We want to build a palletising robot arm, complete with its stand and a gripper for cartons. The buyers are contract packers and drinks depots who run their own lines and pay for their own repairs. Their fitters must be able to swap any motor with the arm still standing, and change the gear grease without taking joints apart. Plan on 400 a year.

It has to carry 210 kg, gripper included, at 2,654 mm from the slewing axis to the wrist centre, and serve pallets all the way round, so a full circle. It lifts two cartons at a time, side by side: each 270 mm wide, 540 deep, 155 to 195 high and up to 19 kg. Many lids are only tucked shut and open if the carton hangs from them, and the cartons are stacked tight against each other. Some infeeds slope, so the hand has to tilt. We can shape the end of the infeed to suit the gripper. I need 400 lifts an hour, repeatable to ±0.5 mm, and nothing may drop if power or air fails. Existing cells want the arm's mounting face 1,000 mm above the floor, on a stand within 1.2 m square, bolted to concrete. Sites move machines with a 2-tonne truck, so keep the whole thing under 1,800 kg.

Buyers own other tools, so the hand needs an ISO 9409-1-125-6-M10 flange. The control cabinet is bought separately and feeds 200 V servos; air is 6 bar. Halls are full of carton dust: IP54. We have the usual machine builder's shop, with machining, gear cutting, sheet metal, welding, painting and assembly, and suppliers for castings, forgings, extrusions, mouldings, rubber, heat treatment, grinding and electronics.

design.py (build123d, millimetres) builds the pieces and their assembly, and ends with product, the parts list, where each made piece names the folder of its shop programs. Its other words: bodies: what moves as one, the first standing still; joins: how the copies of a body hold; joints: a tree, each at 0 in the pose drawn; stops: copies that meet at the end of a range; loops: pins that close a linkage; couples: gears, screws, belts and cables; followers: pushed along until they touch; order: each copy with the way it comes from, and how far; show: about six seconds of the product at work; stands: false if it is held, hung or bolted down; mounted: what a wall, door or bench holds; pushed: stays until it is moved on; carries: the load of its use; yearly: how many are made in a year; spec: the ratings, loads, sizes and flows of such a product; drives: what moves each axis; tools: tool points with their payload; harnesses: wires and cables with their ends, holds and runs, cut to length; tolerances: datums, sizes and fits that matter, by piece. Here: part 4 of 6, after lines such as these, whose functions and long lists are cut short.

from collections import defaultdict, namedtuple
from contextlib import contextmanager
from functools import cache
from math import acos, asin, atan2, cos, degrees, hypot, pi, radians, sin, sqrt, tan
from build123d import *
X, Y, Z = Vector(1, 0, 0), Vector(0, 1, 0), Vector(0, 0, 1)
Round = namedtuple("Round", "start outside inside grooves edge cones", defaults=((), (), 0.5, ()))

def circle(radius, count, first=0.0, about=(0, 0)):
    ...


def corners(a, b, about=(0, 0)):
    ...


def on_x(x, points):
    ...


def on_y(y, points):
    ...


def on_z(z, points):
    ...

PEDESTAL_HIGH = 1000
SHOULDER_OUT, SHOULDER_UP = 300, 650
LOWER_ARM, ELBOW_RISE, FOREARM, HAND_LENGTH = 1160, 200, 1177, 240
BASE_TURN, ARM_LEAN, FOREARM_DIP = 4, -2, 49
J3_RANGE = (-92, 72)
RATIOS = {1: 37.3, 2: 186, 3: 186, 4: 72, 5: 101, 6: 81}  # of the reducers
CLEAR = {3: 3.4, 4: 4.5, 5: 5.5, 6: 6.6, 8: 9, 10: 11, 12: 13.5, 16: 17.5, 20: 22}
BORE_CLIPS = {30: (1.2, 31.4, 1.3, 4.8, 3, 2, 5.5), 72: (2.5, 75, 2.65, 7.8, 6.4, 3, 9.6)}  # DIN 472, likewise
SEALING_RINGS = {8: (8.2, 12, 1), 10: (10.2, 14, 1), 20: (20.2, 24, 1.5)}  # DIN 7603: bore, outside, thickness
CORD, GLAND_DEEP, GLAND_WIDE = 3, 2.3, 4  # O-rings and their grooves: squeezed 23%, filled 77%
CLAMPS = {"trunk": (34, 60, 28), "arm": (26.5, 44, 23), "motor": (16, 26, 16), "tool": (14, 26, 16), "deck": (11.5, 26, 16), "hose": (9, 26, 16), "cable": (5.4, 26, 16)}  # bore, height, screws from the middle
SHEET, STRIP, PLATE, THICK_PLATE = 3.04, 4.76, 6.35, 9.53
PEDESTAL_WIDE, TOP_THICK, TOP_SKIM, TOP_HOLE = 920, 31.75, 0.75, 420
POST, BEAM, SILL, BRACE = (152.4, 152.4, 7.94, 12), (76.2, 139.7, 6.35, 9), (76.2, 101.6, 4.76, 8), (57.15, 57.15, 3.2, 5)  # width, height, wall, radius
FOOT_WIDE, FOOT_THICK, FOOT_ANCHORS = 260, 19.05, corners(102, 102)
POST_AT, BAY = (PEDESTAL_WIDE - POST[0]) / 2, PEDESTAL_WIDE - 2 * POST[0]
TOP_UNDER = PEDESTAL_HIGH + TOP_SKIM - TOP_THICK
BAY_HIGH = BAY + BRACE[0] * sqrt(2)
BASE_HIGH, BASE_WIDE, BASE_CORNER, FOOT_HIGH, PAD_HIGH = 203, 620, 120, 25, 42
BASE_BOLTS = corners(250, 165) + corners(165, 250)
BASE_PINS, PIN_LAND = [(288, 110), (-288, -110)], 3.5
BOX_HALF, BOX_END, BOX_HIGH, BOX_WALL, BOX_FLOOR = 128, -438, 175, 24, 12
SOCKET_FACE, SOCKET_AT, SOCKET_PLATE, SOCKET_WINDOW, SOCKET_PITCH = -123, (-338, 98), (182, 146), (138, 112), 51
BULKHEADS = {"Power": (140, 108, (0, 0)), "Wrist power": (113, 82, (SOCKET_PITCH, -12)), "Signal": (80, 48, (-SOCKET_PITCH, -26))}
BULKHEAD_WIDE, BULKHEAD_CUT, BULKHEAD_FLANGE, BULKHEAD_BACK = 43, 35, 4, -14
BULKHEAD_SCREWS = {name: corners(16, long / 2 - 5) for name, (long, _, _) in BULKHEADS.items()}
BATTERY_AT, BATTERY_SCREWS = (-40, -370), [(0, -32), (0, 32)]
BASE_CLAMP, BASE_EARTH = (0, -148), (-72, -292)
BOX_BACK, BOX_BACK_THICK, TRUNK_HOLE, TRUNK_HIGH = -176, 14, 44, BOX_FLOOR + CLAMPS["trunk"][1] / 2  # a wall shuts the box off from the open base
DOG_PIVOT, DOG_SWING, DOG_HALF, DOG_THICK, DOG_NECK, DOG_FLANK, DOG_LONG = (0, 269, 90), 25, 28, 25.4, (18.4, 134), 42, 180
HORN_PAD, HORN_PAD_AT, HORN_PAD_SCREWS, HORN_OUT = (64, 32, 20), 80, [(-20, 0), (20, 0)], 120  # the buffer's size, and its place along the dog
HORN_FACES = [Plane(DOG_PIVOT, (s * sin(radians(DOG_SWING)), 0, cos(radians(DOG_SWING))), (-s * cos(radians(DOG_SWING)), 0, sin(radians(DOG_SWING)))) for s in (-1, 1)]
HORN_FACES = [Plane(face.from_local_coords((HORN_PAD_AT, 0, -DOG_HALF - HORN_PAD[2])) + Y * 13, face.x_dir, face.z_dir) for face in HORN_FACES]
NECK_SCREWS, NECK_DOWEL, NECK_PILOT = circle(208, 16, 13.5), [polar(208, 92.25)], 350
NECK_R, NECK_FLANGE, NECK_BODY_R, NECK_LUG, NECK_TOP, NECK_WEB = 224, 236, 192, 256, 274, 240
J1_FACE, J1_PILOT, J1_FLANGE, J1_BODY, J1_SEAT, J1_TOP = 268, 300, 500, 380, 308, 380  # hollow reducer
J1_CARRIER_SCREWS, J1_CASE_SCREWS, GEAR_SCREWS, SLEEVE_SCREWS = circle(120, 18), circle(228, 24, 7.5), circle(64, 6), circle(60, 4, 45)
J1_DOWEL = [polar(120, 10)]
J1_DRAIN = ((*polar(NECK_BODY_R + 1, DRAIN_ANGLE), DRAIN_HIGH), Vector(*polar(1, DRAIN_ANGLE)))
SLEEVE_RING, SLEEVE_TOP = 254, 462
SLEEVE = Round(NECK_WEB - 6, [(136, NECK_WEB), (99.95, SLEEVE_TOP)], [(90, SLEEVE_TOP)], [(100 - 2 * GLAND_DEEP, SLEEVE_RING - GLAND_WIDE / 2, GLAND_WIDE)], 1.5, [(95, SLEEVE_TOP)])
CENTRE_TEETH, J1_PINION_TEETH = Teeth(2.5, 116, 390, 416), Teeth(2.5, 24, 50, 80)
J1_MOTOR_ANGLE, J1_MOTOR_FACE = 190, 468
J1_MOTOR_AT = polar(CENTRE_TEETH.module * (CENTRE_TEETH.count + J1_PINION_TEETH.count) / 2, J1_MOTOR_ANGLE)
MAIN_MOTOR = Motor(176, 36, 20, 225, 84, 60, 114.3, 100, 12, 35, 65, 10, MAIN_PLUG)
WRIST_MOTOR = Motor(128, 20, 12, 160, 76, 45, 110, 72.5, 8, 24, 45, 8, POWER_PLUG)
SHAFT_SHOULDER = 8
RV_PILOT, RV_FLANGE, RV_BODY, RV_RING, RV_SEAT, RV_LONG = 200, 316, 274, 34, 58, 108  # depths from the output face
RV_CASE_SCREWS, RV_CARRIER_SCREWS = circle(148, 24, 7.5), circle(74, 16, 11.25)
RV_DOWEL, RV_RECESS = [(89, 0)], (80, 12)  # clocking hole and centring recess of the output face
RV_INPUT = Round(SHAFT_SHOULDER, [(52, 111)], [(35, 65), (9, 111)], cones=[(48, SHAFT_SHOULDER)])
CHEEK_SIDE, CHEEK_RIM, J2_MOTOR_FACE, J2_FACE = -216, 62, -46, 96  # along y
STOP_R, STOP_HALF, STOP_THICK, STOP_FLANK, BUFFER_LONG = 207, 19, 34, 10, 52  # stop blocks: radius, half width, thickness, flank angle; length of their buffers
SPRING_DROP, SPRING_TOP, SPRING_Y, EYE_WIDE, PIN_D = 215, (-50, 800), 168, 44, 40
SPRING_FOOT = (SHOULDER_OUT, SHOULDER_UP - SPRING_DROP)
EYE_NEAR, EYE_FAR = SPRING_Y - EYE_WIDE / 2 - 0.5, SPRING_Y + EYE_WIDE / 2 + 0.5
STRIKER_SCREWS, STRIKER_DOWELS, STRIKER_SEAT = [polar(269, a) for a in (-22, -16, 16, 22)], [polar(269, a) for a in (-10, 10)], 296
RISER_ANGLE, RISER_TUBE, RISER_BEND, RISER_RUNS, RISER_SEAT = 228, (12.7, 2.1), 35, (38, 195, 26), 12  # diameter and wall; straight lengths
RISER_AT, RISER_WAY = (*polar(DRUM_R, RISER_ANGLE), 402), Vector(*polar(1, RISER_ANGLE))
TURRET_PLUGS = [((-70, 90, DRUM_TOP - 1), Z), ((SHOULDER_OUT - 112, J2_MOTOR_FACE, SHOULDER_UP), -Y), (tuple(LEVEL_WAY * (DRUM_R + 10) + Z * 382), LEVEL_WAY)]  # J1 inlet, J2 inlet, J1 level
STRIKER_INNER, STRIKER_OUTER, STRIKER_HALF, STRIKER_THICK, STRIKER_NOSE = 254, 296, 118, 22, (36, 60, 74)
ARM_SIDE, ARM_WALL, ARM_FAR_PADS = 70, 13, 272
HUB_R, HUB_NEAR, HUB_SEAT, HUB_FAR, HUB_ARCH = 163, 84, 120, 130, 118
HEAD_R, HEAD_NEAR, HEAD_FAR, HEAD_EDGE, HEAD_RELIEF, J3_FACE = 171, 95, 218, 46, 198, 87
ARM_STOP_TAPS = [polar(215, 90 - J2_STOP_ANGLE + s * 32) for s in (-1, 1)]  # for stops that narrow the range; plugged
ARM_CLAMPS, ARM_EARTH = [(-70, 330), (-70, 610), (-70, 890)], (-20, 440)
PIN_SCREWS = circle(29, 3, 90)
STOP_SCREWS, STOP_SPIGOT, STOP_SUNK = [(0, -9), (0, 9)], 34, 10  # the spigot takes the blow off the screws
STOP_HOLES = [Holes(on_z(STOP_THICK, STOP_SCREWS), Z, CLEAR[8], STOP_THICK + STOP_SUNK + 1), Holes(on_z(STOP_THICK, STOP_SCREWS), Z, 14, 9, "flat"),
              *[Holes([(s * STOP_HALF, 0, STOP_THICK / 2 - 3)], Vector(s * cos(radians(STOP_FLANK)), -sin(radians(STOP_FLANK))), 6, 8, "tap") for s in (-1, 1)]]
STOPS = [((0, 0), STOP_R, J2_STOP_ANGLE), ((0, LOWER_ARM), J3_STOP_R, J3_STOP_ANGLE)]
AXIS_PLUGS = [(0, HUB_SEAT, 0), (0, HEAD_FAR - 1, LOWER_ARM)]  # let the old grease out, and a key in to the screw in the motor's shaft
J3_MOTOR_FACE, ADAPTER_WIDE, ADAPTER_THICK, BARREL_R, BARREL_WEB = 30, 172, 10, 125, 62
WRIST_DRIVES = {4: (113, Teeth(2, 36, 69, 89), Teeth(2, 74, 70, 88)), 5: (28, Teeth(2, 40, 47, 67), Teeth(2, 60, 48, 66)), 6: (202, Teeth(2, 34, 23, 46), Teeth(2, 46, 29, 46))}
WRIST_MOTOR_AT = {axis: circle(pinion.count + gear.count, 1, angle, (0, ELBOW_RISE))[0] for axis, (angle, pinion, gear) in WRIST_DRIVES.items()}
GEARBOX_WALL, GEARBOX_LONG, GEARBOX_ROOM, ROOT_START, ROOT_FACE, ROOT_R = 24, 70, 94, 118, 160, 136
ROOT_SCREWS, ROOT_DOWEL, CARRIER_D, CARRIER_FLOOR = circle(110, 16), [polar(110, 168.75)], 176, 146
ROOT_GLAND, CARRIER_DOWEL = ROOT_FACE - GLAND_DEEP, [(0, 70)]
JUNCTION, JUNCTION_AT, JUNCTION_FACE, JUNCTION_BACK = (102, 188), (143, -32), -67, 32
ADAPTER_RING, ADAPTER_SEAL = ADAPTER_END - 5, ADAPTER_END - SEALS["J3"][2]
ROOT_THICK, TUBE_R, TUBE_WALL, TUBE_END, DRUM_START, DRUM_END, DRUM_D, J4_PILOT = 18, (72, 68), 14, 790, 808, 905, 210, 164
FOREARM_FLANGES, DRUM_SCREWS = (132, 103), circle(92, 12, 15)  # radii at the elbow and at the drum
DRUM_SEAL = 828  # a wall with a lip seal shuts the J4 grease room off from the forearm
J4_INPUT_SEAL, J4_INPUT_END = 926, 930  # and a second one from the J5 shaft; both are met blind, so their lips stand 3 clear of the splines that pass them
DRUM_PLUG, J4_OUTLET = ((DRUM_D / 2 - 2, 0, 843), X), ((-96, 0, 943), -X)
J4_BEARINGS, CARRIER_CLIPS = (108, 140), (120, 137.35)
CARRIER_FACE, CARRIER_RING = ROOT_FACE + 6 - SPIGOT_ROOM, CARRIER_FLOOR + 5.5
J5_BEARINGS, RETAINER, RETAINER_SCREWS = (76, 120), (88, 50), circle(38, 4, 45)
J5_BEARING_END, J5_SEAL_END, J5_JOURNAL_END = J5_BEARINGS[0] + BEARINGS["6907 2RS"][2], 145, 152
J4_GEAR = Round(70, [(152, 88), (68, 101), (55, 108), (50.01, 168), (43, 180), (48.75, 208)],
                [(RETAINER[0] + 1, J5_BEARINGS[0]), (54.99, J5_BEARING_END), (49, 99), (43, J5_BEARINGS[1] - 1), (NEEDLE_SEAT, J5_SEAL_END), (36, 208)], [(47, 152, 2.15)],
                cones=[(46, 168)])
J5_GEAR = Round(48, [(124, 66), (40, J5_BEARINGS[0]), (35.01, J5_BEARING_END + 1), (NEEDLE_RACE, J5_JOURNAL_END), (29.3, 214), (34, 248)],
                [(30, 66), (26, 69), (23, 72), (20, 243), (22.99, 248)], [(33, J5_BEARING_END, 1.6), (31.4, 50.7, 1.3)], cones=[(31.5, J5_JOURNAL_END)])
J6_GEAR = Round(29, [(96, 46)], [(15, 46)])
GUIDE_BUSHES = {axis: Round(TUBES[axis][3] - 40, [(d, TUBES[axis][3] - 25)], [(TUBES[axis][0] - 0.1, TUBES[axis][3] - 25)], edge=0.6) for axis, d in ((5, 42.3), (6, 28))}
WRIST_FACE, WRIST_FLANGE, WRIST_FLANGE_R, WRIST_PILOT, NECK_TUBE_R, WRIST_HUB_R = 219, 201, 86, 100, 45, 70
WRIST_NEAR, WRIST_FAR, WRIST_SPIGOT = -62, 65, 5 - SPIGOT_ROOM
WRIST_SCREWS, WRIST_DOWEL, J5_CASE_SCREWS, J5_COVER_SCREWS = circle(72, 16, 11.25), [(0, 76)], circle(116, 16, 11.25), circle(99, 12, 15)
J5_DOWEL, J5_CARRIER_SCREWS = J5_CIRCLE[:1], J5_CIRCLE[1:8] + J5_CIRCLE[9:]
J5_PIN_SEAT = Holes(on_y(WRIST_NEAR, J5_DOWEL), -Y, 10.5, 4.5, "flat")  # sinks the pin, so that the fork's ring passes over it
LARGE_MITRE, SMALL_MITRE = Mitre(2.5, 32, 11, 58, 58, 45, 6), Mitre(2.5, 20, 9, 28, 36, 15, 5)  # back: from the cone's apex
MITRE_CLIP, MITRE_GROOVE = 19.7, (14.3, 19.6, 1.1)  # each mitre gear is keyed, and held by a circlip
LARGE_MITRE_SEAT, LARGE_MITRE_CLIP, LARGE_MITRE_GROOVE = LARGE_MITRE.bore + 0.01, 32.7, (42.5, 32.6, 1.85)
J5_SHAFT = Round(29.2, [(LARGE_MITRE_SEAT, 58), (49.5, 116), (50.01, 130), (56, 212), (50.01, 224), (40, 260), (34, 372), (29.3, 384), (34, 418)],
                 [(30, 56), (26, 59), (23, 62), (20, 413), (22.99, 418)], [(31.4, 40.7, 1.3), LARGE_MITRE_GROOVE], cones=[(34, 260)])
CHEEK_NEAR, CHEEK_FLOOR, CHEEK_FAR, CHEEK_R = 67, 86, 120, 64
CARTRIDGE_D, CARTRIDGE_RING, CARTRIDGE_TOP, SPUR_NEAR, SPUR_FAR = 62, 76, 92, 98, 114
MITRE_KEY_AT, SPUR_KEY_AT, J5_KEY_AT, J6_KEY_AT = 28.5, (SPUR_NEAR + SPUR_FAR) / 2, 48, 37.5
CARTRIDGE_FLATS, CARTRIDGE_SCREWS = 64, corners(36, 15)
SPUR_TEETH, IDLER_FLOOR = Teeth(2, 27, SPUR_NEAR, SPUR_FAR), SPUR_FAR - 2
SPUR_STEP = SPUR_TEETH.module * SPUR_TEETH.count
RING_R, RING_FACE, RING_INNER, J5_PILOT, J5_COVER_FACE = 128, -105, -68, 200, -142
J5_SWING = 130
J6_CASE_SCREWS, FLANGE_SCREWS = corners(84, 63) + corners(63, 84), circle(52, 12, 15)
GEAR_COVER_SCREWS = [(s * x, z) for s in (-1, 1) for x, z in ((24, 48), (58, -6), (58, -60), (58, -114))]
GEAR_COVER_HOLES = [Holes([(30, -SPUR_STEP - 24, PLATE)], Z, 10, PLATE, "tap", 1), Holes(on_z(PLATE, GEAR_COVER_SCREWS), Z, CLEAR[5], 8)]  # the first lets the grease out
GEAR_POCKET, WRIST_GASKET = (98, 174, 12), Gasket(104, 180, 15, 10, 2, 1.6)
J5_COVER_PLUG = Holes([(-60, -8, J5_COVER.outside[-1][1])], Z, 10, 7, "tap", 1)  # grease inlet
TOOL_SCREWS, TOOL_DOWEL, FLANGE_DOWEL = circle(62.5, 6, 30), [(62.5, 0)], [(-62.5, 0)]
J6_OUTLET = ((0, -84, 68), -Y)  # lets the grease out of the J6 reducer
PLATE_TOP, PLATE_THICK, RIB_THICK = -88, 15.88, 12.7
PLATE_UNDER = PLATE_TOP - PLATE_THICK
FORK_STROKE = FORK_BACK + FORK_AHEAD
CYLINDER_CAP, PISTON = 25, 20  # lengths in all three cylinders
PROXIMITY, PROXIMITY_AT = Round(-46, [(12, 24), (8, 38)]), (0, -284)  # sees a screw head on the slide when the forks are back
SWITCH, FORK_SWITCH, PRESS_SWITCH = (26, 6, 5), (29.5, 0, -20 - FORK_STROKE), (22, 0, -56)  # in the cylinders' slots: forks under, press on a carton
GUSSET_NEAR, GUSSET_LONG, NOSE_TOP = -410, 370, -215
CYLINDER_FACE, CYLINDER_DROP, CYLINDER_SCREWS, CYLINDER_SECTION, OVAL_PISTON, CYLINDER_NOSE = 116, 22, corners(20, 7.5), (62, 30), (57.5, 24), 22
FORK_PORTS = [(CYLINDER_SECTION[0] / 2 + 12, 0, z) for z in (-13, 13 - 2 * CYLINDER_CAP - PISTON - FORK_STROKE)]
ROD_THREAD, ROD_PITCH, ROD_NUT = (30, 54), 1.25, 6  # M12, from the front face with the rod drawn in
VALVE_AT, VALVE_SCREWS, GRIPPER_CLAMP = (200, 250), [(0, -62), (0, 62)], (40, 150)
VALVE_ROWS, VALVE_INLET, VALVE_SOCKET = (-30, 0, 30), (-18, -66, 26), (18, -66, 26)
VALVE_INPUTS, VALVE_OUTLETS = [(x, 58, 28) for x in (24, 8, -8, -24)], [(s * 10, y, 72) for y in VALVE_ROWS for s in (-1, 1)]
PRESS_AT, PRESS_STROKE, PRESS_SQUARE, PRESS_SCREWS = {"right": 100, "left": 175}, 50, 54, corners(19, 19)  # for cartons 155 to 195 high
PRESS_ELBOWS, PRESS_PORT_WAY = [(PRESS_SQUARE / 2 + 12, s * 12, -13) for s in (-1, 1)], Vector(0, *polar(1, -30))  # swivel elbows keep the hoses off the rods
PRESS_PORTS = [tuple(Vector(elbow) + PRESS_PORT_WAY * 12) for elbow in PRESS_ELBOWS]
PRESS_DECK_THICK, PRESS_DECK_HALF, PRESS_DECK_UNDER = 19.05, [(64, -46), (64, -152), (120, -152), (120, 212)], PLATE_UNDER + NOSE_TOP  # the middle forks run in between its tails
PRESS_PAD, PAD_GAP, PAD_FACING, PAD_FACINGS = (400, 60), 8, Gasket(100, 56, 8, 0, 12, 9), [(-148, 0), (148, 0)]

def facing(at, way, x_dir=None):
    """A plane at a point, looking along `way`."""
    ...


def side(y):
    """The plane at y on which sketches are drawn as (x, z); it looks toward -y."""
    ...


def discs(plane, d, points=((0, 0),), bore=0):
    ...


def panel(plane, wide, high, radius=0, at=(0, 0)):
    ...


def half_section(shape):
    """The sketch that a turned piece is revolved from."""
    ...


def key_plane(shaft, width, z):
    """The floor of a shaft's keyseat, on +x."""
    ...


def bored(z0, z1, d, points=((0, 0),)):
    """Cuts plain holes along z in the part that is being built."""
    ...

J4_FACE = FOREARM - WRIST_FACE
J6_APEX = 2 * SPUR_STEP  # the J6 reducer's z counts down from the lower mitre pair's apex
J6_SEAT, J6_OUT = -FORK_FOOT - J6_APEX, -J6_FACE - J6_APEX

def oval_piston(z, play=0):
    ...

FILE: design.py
def make_fork_cylinder():
    """The front face lies on z = 0 and the rod points to +z; push-in fittings on +x."""
    with BuildPart() as cylinder:
        extrude(panel(Plane.XY, *CYLINDER_SECTION, 9), -2 * CYLINDER_CAP - PISTON - FORK_STROKE)
        for port in FORK_PORTS:
            extrude(discs(facing(port, X), 11), -14)
        extrude(discs(Plane.XY, CYLINDER_NOSE), 12)
        bored(12, -CYLINDER_CAP, 16.1)
        extrude(oval_piston(-CYLINDER_CAP), -PISTON - FORK_STROKE, mode=Mode.SUBTRACT)
        bored(0, -16, 6, CYLINDER_SCREWS)
        extrude(panel(facing(FORK_SWITCH, X, Z), 2 * SWITCH[0], SWITCH[1]), SWITCH[2], mode=Mode.SUBTRACT)
    return cylinder.part


def make_fork_cylinder_rod():
    with BuildPart() as rod:
        extrude(oval_piston(-CYLINDER_CAP - FORK_STROKE, 0.1), -PISTON)
        revolve(half_section(Round(-CYLINDER_CAP - FORK_STROKE - 1, list(zip((16, 12), ROD_THREAD)))))
    return rod.part


def make_press_cylinder():
    """The front face lies on z = 0 and the rod points to +z; both push-in elbows are in the front cap, on +x."""
    with BuildPart() as cylinder:
        extrude(panel(Plane.XY, PRESS_SQUARE, PRESS_SQUARE, 6), -2 * CYLINDER_CAP - PISTON - PRESS_STROKE)
        for elbow, port in zip(PRESS_ELBOWS, PRESS_PORTS):
            extrude(discs(facing(elbow, X).offset(6), 11), -20)
            extrude(discs(facing(port, PRESS_PORT_WAY), 9), -12)
        bored(0, -CYLINDER_CAP, 16.1)
        bored(-CYLINDER_CAP, -CYLINDER_CAP - PISTON - PRESS_STROKE, 40)
        bored(0, -16, 6, PRESS_SCREWS)
        extrude(panel(facing(PRESS_SWITCH, X, Z), 2 * SWITCH[0], SWITCH[1]), SWITCH[2], mode=Mode.SUBTRACT)
    return cylinder.part


def make_press_cylinder_rod():
    piston, tip = -CYLINDER_CAP - PRESS_STROKE, PRESS_DECK_THICK + PAD_GAP
    with BuildPart() as rod:
        revolve(half_section(Round(piston - PISTON, [(39.9, piston), (16, tip)])))
        bored(tip, tip - 16, 8)
    return rod.part


def make_cylinder_switch():
    with BuildPart() as switch:
        extrude(panel(Plane.XY, *SWITCH[:2], 1), SWITCH[2] + 1)
    return switch.part


def make_proximity_switch():
    with BuildPart() as switch:
        revolve(half_section(PROXIMITY))
    return switch.part


def make_valve_terminal():
    """Three 5/2 valves on one manifold: outlets on top, air inlet and M12 socket on -y, four M8 inputs on +y."""
    with BuildPart() as terminal:
        extrude(panel(Plane.XY, 64, 140, 4), 8)
        extrude(panel(Plane.XY, 64, 104, 3), 40)
        for y in VALVE_ROWS:
            extrude(panel(Plane.XY.offset(40), 62, 22, 2, (0, y)), 20)
            extrude(discs(Plane.XY.offset(60), 11, [(-10, y), (10, y)]), 12)
        extrude(discs(side(-52), 15, [(-18, 26), (18, 26)]), 14)
        extrude(discs(side(VALVE_INPUTS[0][1]), 10, [point[::2] for point in VALVE_INPUTS]), 8)
        bored(0, 8, CLEAR[6], VALVE_SCREWS)
    return terminal.part


def make_panel_socket(thread, flange, out, bore=0):
    """Round connector or bulkhead union; the panel's face lies on z = 0, and a nut draws it tight from behind."""
    with BuildPart() as socket:
        revolve(half_section(Round(-16, [(thread, 0), (flange, 4), (thread, out)], [(bore, out)], edge=1)))
    return socket.part


def make_bulkhead(name):
    """Heavy-duty connector housing with its inserts and locking lever; the panel's face lies on z = 0."""
    long, cut, _ = BULKHEADS[name]
    with BuildPart() as housing:
        extrude(panel(Plane.XY, BULKHEAD_WIDE, long, 4), BULKHEAD_FLANGE)
        extrude(panel(Plane.XY, BULKHEAD_WIDE - 4, long - 20, 4), 28)
        extrude(panel(Plane.XY.offset(14), BULKHEAD_WIDE, long - 40, 1), 10)
        extrude(panel(Plane.XY.offset(12), BULKHEAD_WIDE - 10, long - 26, 2), 16, mode=Mode.SUBTRACT)
        extrude(panel(Plane.XY, BULKHEAD_CUT - 2, cut - 4, 4), BULKHEAD_BACK)
        bored(0, BULKHEAD_FLANGE, CLEAR[4], BULKHEAD_SCREWS[name])
    return housing.part


def make_plug(d, long, nose_d, nose):
    """Round plug; its socket's mouth lies on z = 0."""
    with BuildPart() as plug:
        revolve(half_section(Round(-nose, [(nose_d, 0), (d, 0.35 * long), (0.85 * d, 0.75 * long), (0.65 * d, long)], edge=0.8)))
    return plug.part


def make_battery():
    with BuildPart() as battery:
        extrude(panel(Plane.XY, 20, 76, 3), 3)
        extrude(panel(Plane.XY, 34, 54, 4), 20)
        bored(0, 3, CLEAR[4], BATTERY_SCREWS)
    return battery.part


# ================================================================ where each copy stands, and the order of assembly
PLACES, BODIES, JOINS, STEPS, JOINTS, COUPLES = defaultdict(list), defaultdict(list), [], [[]], [], []
BODIES["frame"] = []


def at(frame, point=(0, 0, 0), way=Z, x_dir=None, turn=0):
    """A place in a frame, with its z along `way`."""
    return frame * facing(point, way, x_dir).location * Rot(0, 0, turn)


def up(frame, z):
    return frame * Pos(0, 0, z)


def spot(frame, point=(0, 0, 0)):
    return [round(v, 4) for v in (frame * Pos(*point)).position]


def heading(frame, way=Z):
    return [round(v, 7) for v in (frame * Pos(way)).position - frame.position]


FLOOR, TURRET = Rot(0, 0, BASE_TURN), Pos(0, 0, PEDESTAL_HIGH)
BASE = TURRET * FLOOR
ARM = TURRET * Pos(SHOULDER_OUT, 0, SHOULDER_UP) * Rot(0, ARM_LEAN, 0)
ELBOW = up(ARM, LOWER_ARM) * Rot(0, FOREARM_DIP - ARM_LEAN, 0)
FORE = up(ELBOW, ELBOW_RISE)
WRIST = FORE * Pos(FOREARM, 0, 0)
HAND = WRIST * Rot(0, -FOREARM_DIP, 0)
TOOL = up(HAND, -HAND_LENGTH)
ALONG = at(FORE, way=X)
MOTOR_PLACES = {1: at(TURRET, (*J1_MOTOR_AT, J1_MOTOR_FACE), -Z, -X), 2: at(TURRET, (SHOULDER_OUT, J2_MOTOR_FACE, SHOULDER_UP), Y), 3: at(ELBOW, (0, J3_MOTOR_FACE, 0), Y),
                **{axis: at(ELBOW, (0, *where), X, -Y if axis == 5 else Y) for axis, where in WRIST_MOTOR_AT.items()}}
RISER = at(TURRET, Vector(RISER_AT) - RISER_WAY * RISER_SEAT, Z, RISER_WAY)
BREATHER = at(RISER, (RISER_RUNS[0] - RISER_RUNS[2], 0, RISER_RUNS[1] + 2 * RISER_BEND), -X)
SOCKET_PANEL = at(BASE, (SOCKET_FACE, *SOCKET_AT), -X)
ELBOW_PANEL = at(ELBOW, (JUNCTION_AT[0], JUNCTION_FACE, JUNCTION_AT[1]), -Y)
SPRING_HEAD, SPRING_PIN = at(ARM, *on_y(SPRING_Y, [SPRING_TOP]), Y), at(TURRET, *on_y(SPRING_Y, [SPRING_FOOT]), Y)
WRIST_PAD = at(HAND, (0, CHEEK_FAR + PLATE, 0), Y)
VALVES, FORK_CYLINDER = at(TOOL, (*VALVE_AT, PLATE_TOP)), at(TOOL, (0, CYLINDER_FACE, PLATE_UNDER - CYLINDER_DROP), -Y)
GUSSET_FRONT = GUSSET_NEAR + GUSSET_LONG
PRESSES = {hand: at(TOOL, (0, y, PRESS_DECK_UNDER + PRESS_DECK_THICK), -Z, -X) for hand, y in PRESS_AT.items()}
PROXIMITY_PLACE = at(TOOL, (*PROXIMITY_AT, PLATE_TOP))
SWITCHES = {"Fork cylinder switch-1": at(FORK_CYLINDER, FORK_SWITCH, X, Z), **{f"Press cylinder switch-{k}": at(place, PRESS_SWITCH, X, Z) for k, place in enumerate(PRESSES.values(), 1)}}
EARTHS = {"frame": at(BASE, (*BASE_EARTH, BOX_FLOOR)), "arm": at(ARM, *on_y(ARM_FAR_PADS, [ARM_EARTH]), Y, -Z)}  # the wire leaves along x
HOLDS = {}


def copy(name, body, place):
    PLACES[name].append(place)
    BODIES[body].append(f"{name}-{len(PLACES[name])}")
    return BODIES[body][-1]


def put(name, body, *places, way=Z, travel=150, join=None, to=None):
    """One step of assembly; `way` is where the copies come from, in their own frame."""
    copies = [copy(name, body, place) for place in places]
    STEPS[-1].append({"put": copies, "from": heading(places[0], way), "travel": travel})
    JOINS.extend([one, to, join] for one in copies if join)
    return copies[0]


def put_unit(name, parts, way=Z, travel=200):
    """A bought unit goes in whole; each of its parts belongs to the body that carries it."""
    copies = [copy(f"{name} {part}", body, place) for part, body, place in parts]
    STEPS[-1].append({"put": copies, "from": heading(parts[0][2], way), "travel": travel})
    return copies


@contextmanager
def aside(name, way, travel=300):
    """What is put inside is built on the bench first, and goes in as one."""
    STEPS.append([])
    yield
    steps = STEPS.pop()
    STEPS[-1] += [{"group": name, "steps": steps}, {"put": [f"@{name}"], "from": way, "travel": travel}]


def screws(d, long, body, frame, points, way=Z, travel=0):
    """All screws are of class 12.9, tightened by torque and set with a sealing threadlocker; a bare head on aluminium gets half the torque."""
    put(f"Screw M{d}x{long}", body, *[at(frame, point, way) for point in points], travel=travel or long + 5)


def screws_on_washers(d, long, body, frame, points, way=Z):
    for point in points:
        put(f"Combi screw M{d}x{long}", body, at(frame, point, way), travel=long + 5)


def sealed(name, d, body, *places, travel=180):
    """Screws or plugs that close a grease room, each on a copper ring."""
    put(f"Sealing ring {d}", body, *places, travel=travel)
    put(name, body, *[up(place, SEALING_RINGS[d][2]) for place in places], travel=travel)


def o_ring(bore, body, frame, z, way=1):
    put(f"O-ring {bore}", body, up(frame, z - way * GLAND_DEEP / 2), way=Z * way, travel=60)


def rim_ring(d, body, place, way=-Z, travel=150):
    """The O-ring round a spigot of diameter d."""
    put(f"O-ring {round(d - GLAND_DEEP - CORD)}", body, place, way=way, travel=travel)


def bearing(name, place, shaft, housing, way=Z, travel=150):
    """`shaft` and `housing` are (body, copy) of the two seats; without a copy, the ring is a push fit between a shoulder and a circlip."""
    rings = put_unit(f"Bearing {name}", [("inner ring", shaft[0], place), ("outer ring", housing[0], place)], way, travel)
    JOINS.extend([ring, seat[1], "press"] for ring, seat in zip(rings, (shaft, housing)) if seat[1])


def tail_bearing(place, shaft, seat, cage):
    """Carries a J6 shaft in the end of a J5 shaft, outside the grease rooms: it is sealed and greased for life. `cage` is the body of its balls."""
    inner, outer, _ = put_unit("Bearing 6703 2RS", [("inner ring", "J6 shaft", place), ("outer ring", "J5 shaft", place), ("ball cage", cage, up(place, 0.5))])
    JOINS.extend([[inner, shaft, "press"], [outer, seat, "press"]])


def circlip(name, body, place, seat, way=Z):
    put(name, body, place, way=way, join="snap", to=seat)


def clocking_pin(body, seat, frame, points, way=Z, centre=(0, 0)):
    """The diamond pin that clocks the next link about `centre`; the press's nose sets its lands across the line to there."""
    out = Vector(points[0]) - Vector(centre)
    put("Diamond pin 10", body, at(frame, points[0], way, out - way * out.dot(way)), travel=30, join="press", to=seat)


def key(width, body, frame, shaft, z):
    put(f"Key {width}", body, frame * key_plane(shaft, width, z).location, travel=15)


def clamp(hold, kind, body, frame, point, along, way=Z):
    """A cable clamp with its two screws; the harness finds it under the name `hold`."""
    _, high, reach = CLAMPS[kind]
    place = at(frame, point, way, along)
    HOLDS[hold] = {"by": put(f"{kind.title()} clamp", body, place, travel=120), "at": spot(place, (0, 0, high / 2)), "along": heading(place, X)}
    screws(6, (high + 11) // 5 * 5, body, place, on_z(high, [(0, -reach), (0, reach)]), travel=120)


def joint(name, on, moves, place, kind="hinge", **words):
    JOINTS.append({"name": name, "type": kind, "on": on, "moves": moves, "at": spot(place), "axis": heading(place), **words})


def geared(body, on, place, drive, ratio, between, **words):
    """A shaft that turns with the joint `drive`."""
    joint(body, on, body, place)
    COUPLES.append({"follows": body, "drive": drive, "ratio": ratio, "between": list(between), **words})


def meshing(turn, count, bearing_to_mate, mate_count):
    """How far a spur gear is turned to mesh with one that is turned by `turn`."""
    return bearing_to_mate + 180 + (180 + (bearing_to_mate - turn) * count) / mate_count


MOTORS = {}
# The J5 shaft also turns with J4, and the J6 shaft with J4 and J5. Each rotor turns on one axis by the sum of these shares;
CAGES = {4: ["J4 rotor", "J4 rotor"], 5: ["J5 front cage", "J5 rotor"], 6: ["J6 front cage", "J6 rear cage"]}
SHARES = {4: [("J4 shaft", -1)], 5: [("J4", -1), ("J5 shaft", 1)], 6: [("J4", -1), ("tail cage", 1), ("J6 shaft", 1)]}


@contextmanager
def motor_fitted(axis, body, screw_long, turn=0):
    """Bolts a servomotor on; what is put inside goes onto its shaft first."""
    motor, kind = (MAIN_MOTOR, "Main") if axis <= 3 else (WRIST_MOTOR, "Wrist")
    case = MOTOR_PLACES[axis]
    rotor = at(case, turn=turn)
    with aside(f"J{axis} motor", heading(case, -Z)):
        cages = [("ball cage", cage, up(case, z)) for cage, z in zip(CAGES.get(axis, ()), (-28, 18 - motor.body))]
        MOTORS[axis] = put_unit(f"{kind} motor", [("case", body, case), ("rotor", f"J{axis} rotor", rotor), *cages])[:2]
        o_ring(round(motor.pilot) + 3, body, case, 0)
        key(motor.key, f"J{axis} rotor", rotor, motor.shaft_d, (SHAFT_SHOULDER + motor.shaft) / 2)
        yield rotor
    screws(motor.screw, screw_long, body, case, on_z(-motor.flange, circle(motor.screw_r, 4, 45)), -Z)


def build_pedestal():
    posts = []
    for x, y in corners(POST_AT, POST_AT):
        foot = put("Foot", "frame", at(FLOOR, (x, y, 0)))
        posts.append(put("Post", "frame", at(FLOOR, (x, y, FOOT_THICK)), join="weld", to=foot))
    members, middle = list(posts), TOP_UNDER - BEAM[1] - BAY_HIGH / 2
    for k in range(4):
        bay = at(FLOOR, turn=90 * k) * Pos(0, PEDESTAL_WIDE / 2 - POST[3] - BEAM[0] / 2, middle)
        sill = put("Sill", "frame", at(bay, (0, 0, -(BAY_HIGH + SILL[1]) / 2), X), way=X)
        beam = put("Beam", "frame", at(bay, (0, 0, (BAY_HIGH + BEAM[1]) / 2), X), way=X)
        brace = put("Brace", "frame", at(bay, way=X + Z, x_dir=Z - X), way=-Y)
        JOINS.extend([member, post, "weld"] for member in (sill, beam, brace) for post in (posts[k], posts[k - 3]))
        for s, post in ((1, posts[k - 3]), (-1, posts[k])):
            JOINS.append([put("Half brace", "frame", at(bay, way=(Z - X) * s, x_dir=(X + Z) * s), way=Y, join="weld", to=brace), post, "weld"])
        members.append(beam)
    top = put("Pedestal top", "frame", up(FLOOR, TOP_UNDER))
    JOINS.extend([top, member, "weld"] for member in members)
    for name, point in zip(("Round pin", "Diamond pin"), on_z(0, BASE_PINS)):
        put(name, "frame", at(BASE, point, x_dir=Vector(point)), join="press", to=top)


def build_j1():
    gear = at(TURRET, turn=J1_MOTOR_ANGLE)
    with aside("column", heading(BASE)):
        put("Base", "frame", BASE)
        clamp("base", "trunk", "frame", BASE, (*BASE_CLAMP, BOX_FLOOR), Y)
        grommet = at(BASE, (0, BOX_BACK, TRUNK_HIGH), -Y)
        HOLDS["wall"] = {"by": put("Trunk grommet", "frame", grommet, travel=40, join="snap", to="Base-1"), "at": spot(grommet, (0, 0, BOX_BACK_THICK / 2)), "along": heading(BASE, Y)}
        for face in HORN_FACES:
            put("J1 buffer", "frame", BASE * face.location, travel=30)
            screws(6, 16, "frame", BASE * face.location, on_z(6, HORN_PAD_SCREWS))
        put("Dowel 10x28", "frame", at(BASE, (*NECK_DOWEL[0], BASE_HIGH - 14)), join="press", to="Base-1")
        put("Neck ring", "frame", BASE)
        screws(12, 70, "frame", BASE, on_z(NECK_LUG, NECK_SCREWS))
        clocking_pin("frame", "Neck ring-1", BASE, on_z(J1_FACE, J1_DOWEL))
        put("Drain plug", "frame", at(BASE, *J1_DRAIN), travel=60)
        with aside("turret", heading(BASE)):
            put("Turret", "turret", TURRET)
            put("Sleeve seal", "turret", at(TURRET, (0, 0, 456), -Z), travel=200, join="press", to="Turret-1")
            with aside("J1 reducer", heading(BASE, -Z)):
                _, carrier, sun = put_unit("J1 reducer", [("case", "turret", TURRET), ("carrier", "frame", BASE), ("input", "J1 input", gear)])
                put("Centre gear", "J1 input", gear)
                bearing("6830", up(TURRET, 422), ("J1 input", "Centre gear-1"), ("turret", "Turret-1"))
                screws(8, 50, "J1 input", gear, on_z(432, GEAR_SCREWS))
                o_ring(400, "turret", TURRET, J1_SEAT)
                o_ring(180, "frame", BASE, J1_FACE, -1)
            screws(12, 35, "turret", TURRET, on_z(J1_SEAT - 15, J1_CASE_SCREWS), -Z)
            put("Dowel 16x40", "turret", *[at(TURRET, point, -Z) for point in on_z(STRIKER_SEAT + 20, STRIKER_DOWELS)], join="press", to="Turret-1")
            put("J1 striker", "turret", up(TURRET, STRIKER_SEAT), way=-Z)
            screws(12, 30, "turret", TURRET, on_z(STRIKER_SEAT - STRIKER_THICK + 12, STRIKER_SCREWS), -Z)
        screws(16, 50, "frame", BASE, on_z(NECK_WEB, J1_CARRIER_SCREWS), -Z, 300)
        with aside("cable sleeve", heading(BASE, -Z), 480):
            put("Cable sleeve", "frame", BASE)
            rim_ring(100, "frame", up(BASE, SLEEVE_RING), Z, 230)
        screws(6, 16, "frame", BASE, on_z(SLEEVE.start, SLEEVE_SCREWS), -Z)
    for x, y in BASE_BOLTS:
        put("Washer M20", "frame", at(BASE, (x, y, PAD_HIGH)), travel=40)
        screws(20, 70, "frame", BASE, [(x, y, PAD_HIGH + 3)])
    with motor_fitted(1, "turret", 35, 180 / J1_PINION_TEETH.count - J1_MOTOR_ANGLE) as rotor:
        pinion = put("J1 pinion", "J1 rotor", rotor)
        put("End washer", "J1 rotor", up(rotor, 66))
        screws(8, 25, "J1 rotor", rotor, [(0, 0, 71)])
    dog = at(BASE, DOG_PIVOT, Y, -X, -DOG_SWING)
    put("J1 dog", "dog", up(dog, 1.3))
    put("Shoulder screw", "frame", dog)
    joint("J1", "frame", "turret", TURRET, range=[BASE_TURN - 90 - 180, BASE_TURN - 90 + 180])
    joint("dog", "frame", "dog", dog, range=[0, 2 * DOG_SWING])
    geared("J1 input", "turret", gear, "J1", RATIOS[1], (sun, carrier), unit=True)
    geared("J1 rotor", "turret", rotor, "J1 input", CENTRE_TEETH.count / J1_PINION_TEETH.count, (pinion, "Centre gear-1"))


def arm_reducer(axis, case, carrier):
    """Bolts the reducer of J2 or J3 into its bowl; `case` and `carrier` are (body, place)."""
    with aside(f"J{axis} reducer", heading(case[1])):
        parts = put_unit("Arm reducer", [("case", *case), ("carrier", *carrier), ("input", f"J{axis} rotor", MOTOR_PLACES[axis])])
        rim_ring(RV_BODY, case[0], up(case[1], -RV_SEAT - 10))
        o_ring(113, *carrier, 0)
    screws(10, 40, *case, on_z(-RV_RING, RV_CASE_SCREWS))
    return parts[2], parts[1]


def build_j2():
    face = at(TURRET, (SHOULDER_OUT, J2_FACE, SHOULDER_UP), Y)
    gearing = arm_reducer(2, ("turret", face), ("arm", at(ARM, (0, J2_FACE, 0), Y)))
    for point, way in TURRET_PLUGS:
        sealed("Screw plug M10", 10, "turret", at(TURRET, point, way), travel=220)
    with motor_fitted(2, "turret", 35) as rotor:
        pass
    sealed("Screw M8x65", 8, "J2 rotor", up(rotor, RV_INPUT.outside[-1][1]))
    down = (SPRING_PIN.position - SPRING_HEAD.position).normalized()
    cylinder, rod = (facing(eye.position, down, Y.cross(down)).location for eye in (SPRING_HEAD, SPRING_PIN))
    with aside("lower arm", heading(face)):
        put("Lower arm", "arm", ARM)
        clocking_pin("arm", "Lower arm-1", ARM, on_y(J2_FACE, RV_DOWEL), -Y)
        sealed("Screw plug M20", 20, "arm", at(ARM, AXIS_PLUGS[0], Y))
        spring = [copy(f"Gas spring {part}", f"spring {part}", place) for part, place in (("cylinder", cylinder), ("rod", rod))]
        STEPS[-1].append({"put": spring, "path": [list(down * 90), [0, 17, 0], list(down * 1090)]})
        for about, radius, angle in STOPS:
            block = at(ARM, on_y(ARM_SIDE, circle(radius, 1, 90 - angle, about))[0], -Y, turn=-angle)
            with aside(f"stop at {angle}", heading(block), 80):
                put("Stop block", "arm", block)
                for holes in STOP_HOLES[2:]:
                    buffer = at(block, holes.points[0], holes.way, Z.cross(holes.way))
                    put("Buffer", "arm", buffer)
                    screws(6, 16, "arm", buffer, [(0, 0, 9)])
            screws(8, 50, "arm", block, on_z(STOP_THICK - 9, STOP_SCREWS))
        put("Screw plug M20", "arm", *[at(ARM, point, -Y) for point in on_y(ARM_SIDE, ARM_STOP_TAPS)], travel=30)
    for s in (-1, 1):  # the spring, still empty and unpinned, is held out of the driver's way
        screws(16, 50, "arm", ARM, on_y(HUB_SEAT, [(x, z) for x, z in RV_CARRIER_SCREWS if s * (x + 20) > 0]), Y, 180)
        STEPS[-1][-1]["aside"] = {part: [-s * 42, 0, 0] for part in spring}
    pin = up(SPRING_HEAD, -SPRING_Y)
    put("Top pin", "arm", pin, travel=200)
    screws(6, 20, "arm", pin, on_z(ARM_FAR_PADS + 8, PIN_SCREWS))
    put("Foot pin", "turret", up(SPRING_PIN, -SPRING_Y))
    screws(12, 120, "turret", SPRING_PIN, [(0, 0, EYE_FAR - SPRING_Y)])
    joint("J2", "turret", "arm", face, range=[-60 - ARM_LEAN, 80 - ARM_LEAN])
    geared("J2 rotor", "turret", rotor, "J2", RATIOS[2], gearing, unit=True)
    joint("spring eye", "arm", "spring cylinder", SPRING_HEAD)
    joint("spring stroke", "spring cylinder", "spring rod", rod, "slide")  # the gas, filled last, pushes this slide out with 30 to 35 kN


def build_wrist_gears():
    """The three concentric gears, each on two or three bearings in the next, go into the gearbox as one cartridge; a lip seal round each keeps the grease out of the forearm.
    On the bench a thin fitting sleeve covers each spline and groove while the lip passes."""
    with aside("gear set", heading(ALONG)):
        put("Gear carrier", "elbow", ALONG)
        rim_ring(CARRIER_D, "elbow", up(ALONG, CARRIER_RING))
        put("Dowel 10x28", "elbow", at(ALONG, (*CARRIER_DOWEL[0], ROOT_FACE - 8)), join="press", to="Gear carrier-1")
        seats = ("J4 shaft", "J4 gear-1"), ("elbow", "Gear carrier-1")
        for x, way in ((CARRIER_CLIPS[0], -Z), (J4_BEARINGS[1] - BORE_CLIPS[72][0], Z)):
            circlip("Bore circlip 72", "elbow", up(ALONG, x), "Gear carrier-1", way)
        with aside("J4 gear", heading(ALONG, -Z)):
            put("J4 gear", "J4 shaft", ALONG)
            put("J5 seal", "J4 shaft", at(ALONG, (0, 0, J5_SEAL_END), -Z), join="press", to="J4 gear-1")
            put("Needle bearing", "J4 shaft", up(ALONG, J5_BEARINGS[1]), way=-Z, join="press", to="J4 gear-1")  # the bore before it is packed with grease
            bearing("6910 2RS", up(ALONG, J4_BEARINGS[0]), *seats)
        bearing("6910 2RS", up(ALONG, J4_BEARINGS[1]), *seats)
        circlip("Circlip 50", "J4 shaft", up(ALONG, J4_GEAR.grooves[0][1]), "J4 gear-1")
        put("J4 seal", "elbow", at(ALONG, (0, 0, CARRIER_FACE), -Z), way=-Z, join="press", to="Gear carrier-1")
        with aside("J5 gear", heading(ALONG, -Z)):
            put("J5 gear", "J5 shaft", ALONG)
            put("J6 seal", "J5 shaft", at(ALONG, (0, 0, J5_GEAR.inside[2][1]), -Z), join="press", to="J5 gear-1")
            put("Bearing retainer", "J4 shaft", up(ALONG, J5_BEARINGS[0] - SHEET), travel=200)
            bearing("6907 2RS", up(ALONG, J5_BEARINGS[0]), ("J5 shaft", "J5 gear-1"), ("J4 shaft", "J4 gear-1"))
            circlip("Circlip 35", "J5 shaft", up(ALONG, J5_BEARING_END), "J5 gear-1")
            with aside("J6 drive shaft", heading(ALONG, -Z)):
                put("J6 drive shaft", "J6 shaft", ALONG)
                circlip("Circlip 17", "J6 shaft", up(ALONG, 66), "J6 drive shaft-1", -Z)
                for x in (59, 52):
                    bearing("6903 2RS", up(ALONG, x), ("J6 shaft", "J6 drive shaft-1"), ("J5 shaft", None), -Z)
            circlip("Bore circlip 30", "J5 shaft", up(ALONG, 50.8), "J5 gear-1", -Z)
            tail_bearing(up(ALONG, J5_GEAR.inside[3][1]), "J6 drive shaft-1", "J5 gear-1", "J5 shaft")
        screws(4, 12, "J4 shaft", ALONG, on_z(J5_BEARINGS[0] - SHEET, RETAINER_SCREWS), -Z, 60)
        put("Spacer", "J6 shaft", up(ALONG, 46), way=-Z)
        key(5, "J6 shaft", ALONG, 15, J6_KEY_AT)
        put("J6 gear", "J6 shaft", ALONG, way=-Z)
        circlip("Circlip 15", "J6 shaft", up(ALONG, J6_GEAR.start - 1), "J6 drive shaft-1", -Z)

def build_elbow():
    face = at(ARM, (0, J3_FACE, LOWER_ARM), -Y)
    gearing = arm_reducer(3, ("arm", face), ("elbow", at(ELBOW, (0, J3_FACE, 0), -Y)))
    with aside("elbow housing", heading(face)):
        put("Elbow housing", "elbow", ELBOW)
        clocking_pin("elbow", "Elbow housing-1", ELBOW, on_y(J3_FACE, RV_DOWEL), Y)
    put("Clamp ring", "elbow", at(ELBOW, (0, BARREL_WEB, 0), -Y), travel=220)
    screws(16, 55, "elbow", ELBOW, on_y(BARREL_WEB - STRIP, RV_CARRIER_SCREWS), -Y)
    with aside("motor adapter", heading(face), 250):
        adapter = put("Motor adapter", "elbow", MOTOR_PLACES[3])
        put("J3 seal", "elbow", up(MOTOR_PLACES[3], ADAPTER_SEAL), join="press", to=adapter)
        rim_ring(RV_RECESS[0], "elbow", up(MOTOR_PLACES[3], ADAPTER_RING), Z)
    with motor_fitted(3, "elbow", 50) as rotor:
        pass
    sealed("Screw M8x65", 8, "J3 rotor", up(rotor, RV_INPUT.outside[-1][1]))
    sealed("Screw plug M20", 20, "arm", at(ARM, AXIS_PLUGS[1], Y))
    joint("J3", "arm", "elbow", at(ELBOW, way=Y), range=[J3_RANGE[0] - FOREARM_DIP + ARM_LEAN, J3_RANGE[1] - FOREARM_DIP + ARM_LEAN])
    geared("J3 rotor", "elbow", rotor, "J3", RATIOS[3] - 1, gearing, unit=True)
    build_wrist_gears()
    for axis in (6, 5, 4):
        angle, small, large = WRIST_DRIVES[axis]
        with motor_fitted(axis, "elbow", 25, meshing(0, large.count, angle, small.count)) as rotor:
            pinion = put(f"J{axis} pinion", f"J{axis} rotor", rotor)
            put("Large washer M8", f"J{axis} rotor", up(rotor, 46))
            screws(8, 20, f"J{axis} rotor", rotor, [(0, 0, 49)])
        with aside(f"J{axis} tube", heading(ALONG), 750):
            tube = put(f"J{axis} tube", f"J{axis} shaft", ALONG)
            if axis in GUIDE_BUSHES:
                put(f"J{axis} guide bush", f"J{axis} shaft", ALONG, join="press", to=tube)
        races = ["elbow", *CAGES[axis], f"J{axis} rotor"]
        for (drive, sense), outer, inner in zip(SHARES[axis], races, races[1:]):
            geared(inner, outer, rotor, drive, sense * large.count / small.count, (pinion, f"J{axis} gear-1"))
    put("Dowel 10x28", "elbow", at(ALONG, (*ROOT_DOWEL[0], ROOT_FACE - 14)), join="press", to="Elbow housing-1")
    o_ring(CARRIER_D + 1, "elbow", ALONG, ROOT_FACE)
    put("Forearm", "elbow", FORE, way=X, travel=750)
    screws_on_washers(10, 45, "elbow", ALONG, on_z(ROOT_FACE + ROOT_THICK, ROOT_SCREWS))


def build_j4():
    o_ring(J4_PILOT + 1, "elbow", ALONG, DRUM_START + GLAND_DEEP)
    with aside("J4 drum", heading(ALONG)):
        put("J4 drum", "elbow", ALONG)
        put("J4 front seal", "elbow", up(ALONG, DRUM_SEAL), join="press", to="J4 drum-1")
    with aside("J4 reducer", heading(ALONG)):
        _, carrier, sleeve = put_unit("J4 reducer", [("case", "elbow", ALONG), ("carrier", "wrist", ALONG), ("input", "J4 shaft", ALONG)])
        rim_ring(J4_PILOT, "elbow", up(ALONG, 892))
        put("J5 front seal", "J4 shaft", up(ALONG, J4_INPUT_SEAL), join="press", to=sleeve)
        o_ring(113, "wrist", ALONG, J4_FACE)
    screws_on_washers(10, 130, "elbow", ALONG, on_z(TUBE_END, DRUM_SCREWS), -Z)
    sealed("Screw plug M10", 10, "elbow", at(ALONG, *DRUM_PLUG), travel=40)
    sealed("Screw plug M10", 10, "wrist", at(ALONG, *J4_OUTLET), travel=40)
    outer, inner = at(WRIST, way=-X, x_dir=-Y), at(WRIST, way=-X, x_dir=Y)
    with aside("wrist body", heading(ALONG)):
        put("Wrist body", "wrist", WRIST)
        clocking_pin("wrist", "Wrist body-1", WRIST, on_x(-WRIST_FACE, WRIST_DOWEL), -X)
        clocking_pin("wrist", "Wrist body-1", WRIST, on_y(WRIST_NEAR + J5_PIN_SEAT.depth, J5_DOWEL), -Y)
        with aside("wrist shafts", heading(outer)):
            put("J5 shaft", "J5 shaft", outer)
            put("J6 seal", "J5 shaft", at(outer, (0, 0, J5_SHAFT.inside[2][1]), -Z), join="press", to="J5 shaft-1")  # keeps the wrist's grease out of the tubes
            bearing("6910 2RS", up(outer, 118), ("J5 shaft", "J5 shaft-1"), ("wrist", "Wrist body-1"), -Z)
            bearing("6910 2RS", up(outer, 212), ("J5 shaft", "J5 shaft-1"), ("wrist", "Wrist body-1"), Z, 220)
            with aside("J6 shaft", heading(inner, -Z), 450):
                put("J6 shaft", "J6 shaft", inner)
                circlip("Circlip 17", "J6 shaft", up(inner, 56), "J6 shaft-1", -Z)
                for z in (49, 42):
                    bearing("6903 2RS", up(inner, z), ("J6 shaft", "J6 shaft-1"), ("J5 shaft", None), -Z)
                put("Spacer", "J6 shaft", up(inner, SMALL_MITRE.back), way=-Z)
                key(5, "J6 shaft", inner, SMALL_MITRE.bore, MITRE_KEY_AT)
            circlip("Bore circlip 30", "J5 shaft", up(outer, 40.8), "J5 shaft-1", -Z)
            tail_bearing(up(outer, J5_SHAFT.inside[3][1]), "J6 shaft-1", "J5 shaft-1", "tail cage")
            key(6, "J5 shaft", outer, LARGE_MITRE.bore, J5_KEY_AT)
        for name, body, place, off, join in (("Large mitre gear", "J5 shaft", outer, 41, "press"), ("Circlip 45", "J5 shaft", up(outer, LARGE_MITRE_CLIP), 30, "snap"),
                                             ("Small mitre gear", "J6 shaft", inner, 24, None), ("Circlip 15", "J6 shaft", up(inner, MITRE_CLIP), 10, "snap")):  # in through the side, then onto the shaft
            part = copy(name, body, place)
            STEPS[-1].append({"put": [part], "path": [heading(WRIST, X * off), heading(WRIST, Y * -150)]})
            if join:
                JOINS.append([part, f"{body}-1", join])
        bearing("6812", at(WRIST, (0, 48, 0), Y), ("fork", "Cartridge-1"), ("wrist", "Wrist body-1"))
        put("Wrist seal", "wrist", at(WRIST, (0, WRIST_FAR, 0), -Y), way=-Z, join="press", to="Wrist body-1")
    for point in on_x(-WRIST_FLANGE, WRIST_SCREWS):
        screws(10, 35, "wrist", WRIST, [point], X)
    joint("J4", "elbow", "wrist", ALONG, range=[-360, 360])
    geared("J4 shaft", "elbow", ALONG, "J4", RATIOS[4], (sleeve, carrier), unit=True)


def cross_shaft(name, place, body):
    """A bearing cartridge with its shaft, mitre gear and spur gear."""
    seat = at(HAND, (0, 0, (HAND.inverse() * place).position.Z), Y)
    with aside(name, heading(seat), 150):
        cartridge = put("Cartridge", "fork", seat)
        circlip("Bore circlip 30", "fork", up(seat, 49), cartridge, -Z)
        circlip("Bore circlip 30", "fork", up(seat, CARTRIDGE_TOP - 8.2), cartridge)
        rim_ring(CARTRIDGE_D, "fork", up(seat, CARTRIDGE_RING))
        shaft = f"Cross shaft-{len(PLACES['Cross shaft']) + 1}"
        for z, way in ((42, -Z), (CARTRIDGE_TOP - 7, Z)):
            bearing("6903", up(seat, z), (body, shaft), ("fork", cartridge), way)
        put("Cross shaft", body, place)
        for z, way, key_at in ((SMALL_MITRE.back, -Z, MITRE_KEY_AT), (CARTRIDGE_TOP, Z, SPUR_KEY_AT)):
            put("Spacer", body, up(place, z), way=way)
            key(5, body, place, SMALL_MITRE.bore, key_at)
        gears = put("Small mitre gear", body, place, way=-Z), put("Spur gear", body, place)
        circlip("Circlip 15", body, up(place, MITRE_CLIP), shaft, -Z)
        circlip("Circlip 15", body, up(place, SPUR_TEETH.end), shaft)
    screws(5, 16, "fork", seat, on_z(CARTRIDGE_TOP, CARTRIDGE_SCREWS))
    return gears


def build_wrist():
    put("Wrist fork", "fork", HAND, way=-Z, travel=260)
    ring, hub, crank = at(HAND, way=-Y), at(WRIST, way=-Y), at(WRIST, way=-Y, x_dir=-X, turn=180 / LARGE_MITRE.count)
    with aside("J5 reducer", heading(ring)):
        case, _, shaft = put_unit("J5 reducer", [("case", "fork", ring), ("carrier", "wrist", hub), ("input", "J5 input", crank)])
        key(6, "J5 input", crank, LARGE_MITRE.bore, J5_KEY_AT)
        mitre = put("Large mitre gear", "J5 input", crank, way=-Z, join="press", to=shaft)
        circlip("Circlip 45", "J5 input", up(crank, LARGE_MITRE_CLIP), shaft, -Z)
        rim_ring(J5_PILOT, "fork", up(ring, 94))
        o_ring(128, "wrist", hub, -WRIST_NEAR, -1)
    screws(10, 80, "wrist", hub, on_z(126, J5_CARRIER_SCREWS))
    o_ring(180, "fork", ring, -J5_COVER_FACE)
    put("J5 cover", "fork", up(ring, -J5_COVER_FACE))
    screws(5, 16, "fork", ring, on_z(6 - J5_COVER_FACE, J5_COVER_SCREWS))
    joint("J5", "wrist", "fork", at(WRIST, way=Y), range=[FOREARM_DIP - 90 - J5_SWING, FOREARM_DIP - 90 + J5_SWING])
    geared("J5 input", "wrist", crank, "J5", RATIOS[5], (shaft, case), unit=True)
    geared("J5 shaft", "wrist", at(WRIST, way=-X), "J5 input", -1, ("Large mitre gear-1", mitre))

    # J6 passes J5 through a mitre pair on its axis, three spur gears in the far cheek and a second mitre pair
    half, count = 180 / SMALL_MITRE.count, SPUR_TEETH.count
    turns = [180 + FOREARM_DIP + half]
    for _ in range(2):
        turns.append(meshing(turns[-1], count, 90, count))
    upper, middle, lower = (at(HAND, (0, 0, -k * SPUR_STEP), Y, turn=turn) for k, turn in enumerate(turns))
    upper_mitre, upper_spur = cross_shaft("upper cartridge", upper, "upper shaft")
    screws(10, 40, "fork", ring, on_z(127, J5_CASE_SCREWS))  # only now, when the far cheek has found its bearing
    lower_mitre, lower_spur = cross_shaft("lower cartridge", lower, "lower shaft")
    pin = put("Idler pin", "fork", middle, join="press", to="Wrist fork-1")
    with aside("idler", heading(middle), 60):
        idler = put("Idler", "idler", middle)
        for z in (SPUR_NEAR + 7, SPUR_NEAR):
            bearing("6903", up(middle, z), ("fork", pin), ("idler", idler), -Z)
        circlip("Bore circlip 30", "idler", up(middle, SPUR_NEAR - 1.2), idler, -Z)
    circlip("Circlip 17", "fork", up(middle, IDLER_FLOOR), pin)
    cover = at(HAND, (0, CHEEK_FAR, 0), Y, -X)
    put("Wrist gasket", "fork", at(cover, (0, -SPUR_STEP, -WRIST_GASKET.room)))
    with aside("gear cover", heading(cover)):
        put("Gear cover", "fork", cover)
        put("Clamp pad", "fork", WRIST_PAD, join="weld", to="Gear cover-1")
    screws(5, 16, "fork", cover, on_z(PLATE, GEAR_COVER_SCREWS))
    for lid, holes in ((cover, GEAR_COVER_HOLES[0]), (up(ring, -J5_COVER_FACE), J5_COVER_PLUG)):
        sealed("Screw plug M10", 10, "fork", at(lid, holes.points[0]))
    nose = at(HAND, (0, 0, -J6_APEX), -Z)
    crank = at(HAND, (0, 0, -J6_APEX), -Z, Y, half + 90 - turns[-1])
    with aside("J6 reducer", heading(nose)):
        _, carrier, shaft = put_unit("J6 reducer", [("case", "fork", nose), ("carrier", "hand", nose), ("input", "J6 input", crank)])
        key(5, "J6 input", crank, SMALL_MITRE.bore, MITRE_KEY_AT)
        mitre = put("Small mitre gear", "J6 input", crank, way=-Z)
        circlip("Circlip 15", "J6 input", up(crank, MITRE_CLIP), shaft, -Z)
        o_ring(140, "fork", nose, J6_SEAT, -1)
    screws(10, 30, "fork", nose, on_z(J6_SEAT + 12, J6_CASE_SCREWS))
    sealed("Screw plug M10", 10, "fork", at(nose, *J6_OUTLET), travel=60)
    with aside("tool flange", heading(nose), 60):
        clocking_pin("hand", put("Tool flange", "hand", up(nose, J6_OUT)), nose, on_z(J6_OUT, FLANGE_DOWEL), -Z)
        put("Dowel 10x28", "hand", at(TOOL, (*TOOL_DOWEL[0], 14), -Z), join="press", to="Tool flange-1")
    screws(10, 25, "hand", nose, on_z(J6_OUT + 10, FLANGE_SCREWS))
    joint("J6", "fork", "hand", nose, range=[-360, 360])
    geared("J6 input", "fork", crank, "J6", RATIOS[6], (shaft, carrier), unit=True)
    geared("lower shaft", "fork", lower, "J6 input", -1, (lower_mitre, mitre))
    geared("idler", "fork", middle, "lower shaft", -1, (idler, lower_spur))
    geared("upper shaft", "fork", upper, "idler", -1, (upper_spur, idler))
    for body, on, drive in (("tail cage", "wrist", "J5"), ("J6 shaft", "tail cage", "upper shaft")):
        geared(body, on, at(WRIST, (-396, 0, 0), -X), drive, -1, ("Small mitre gear-1", upper_mitre))
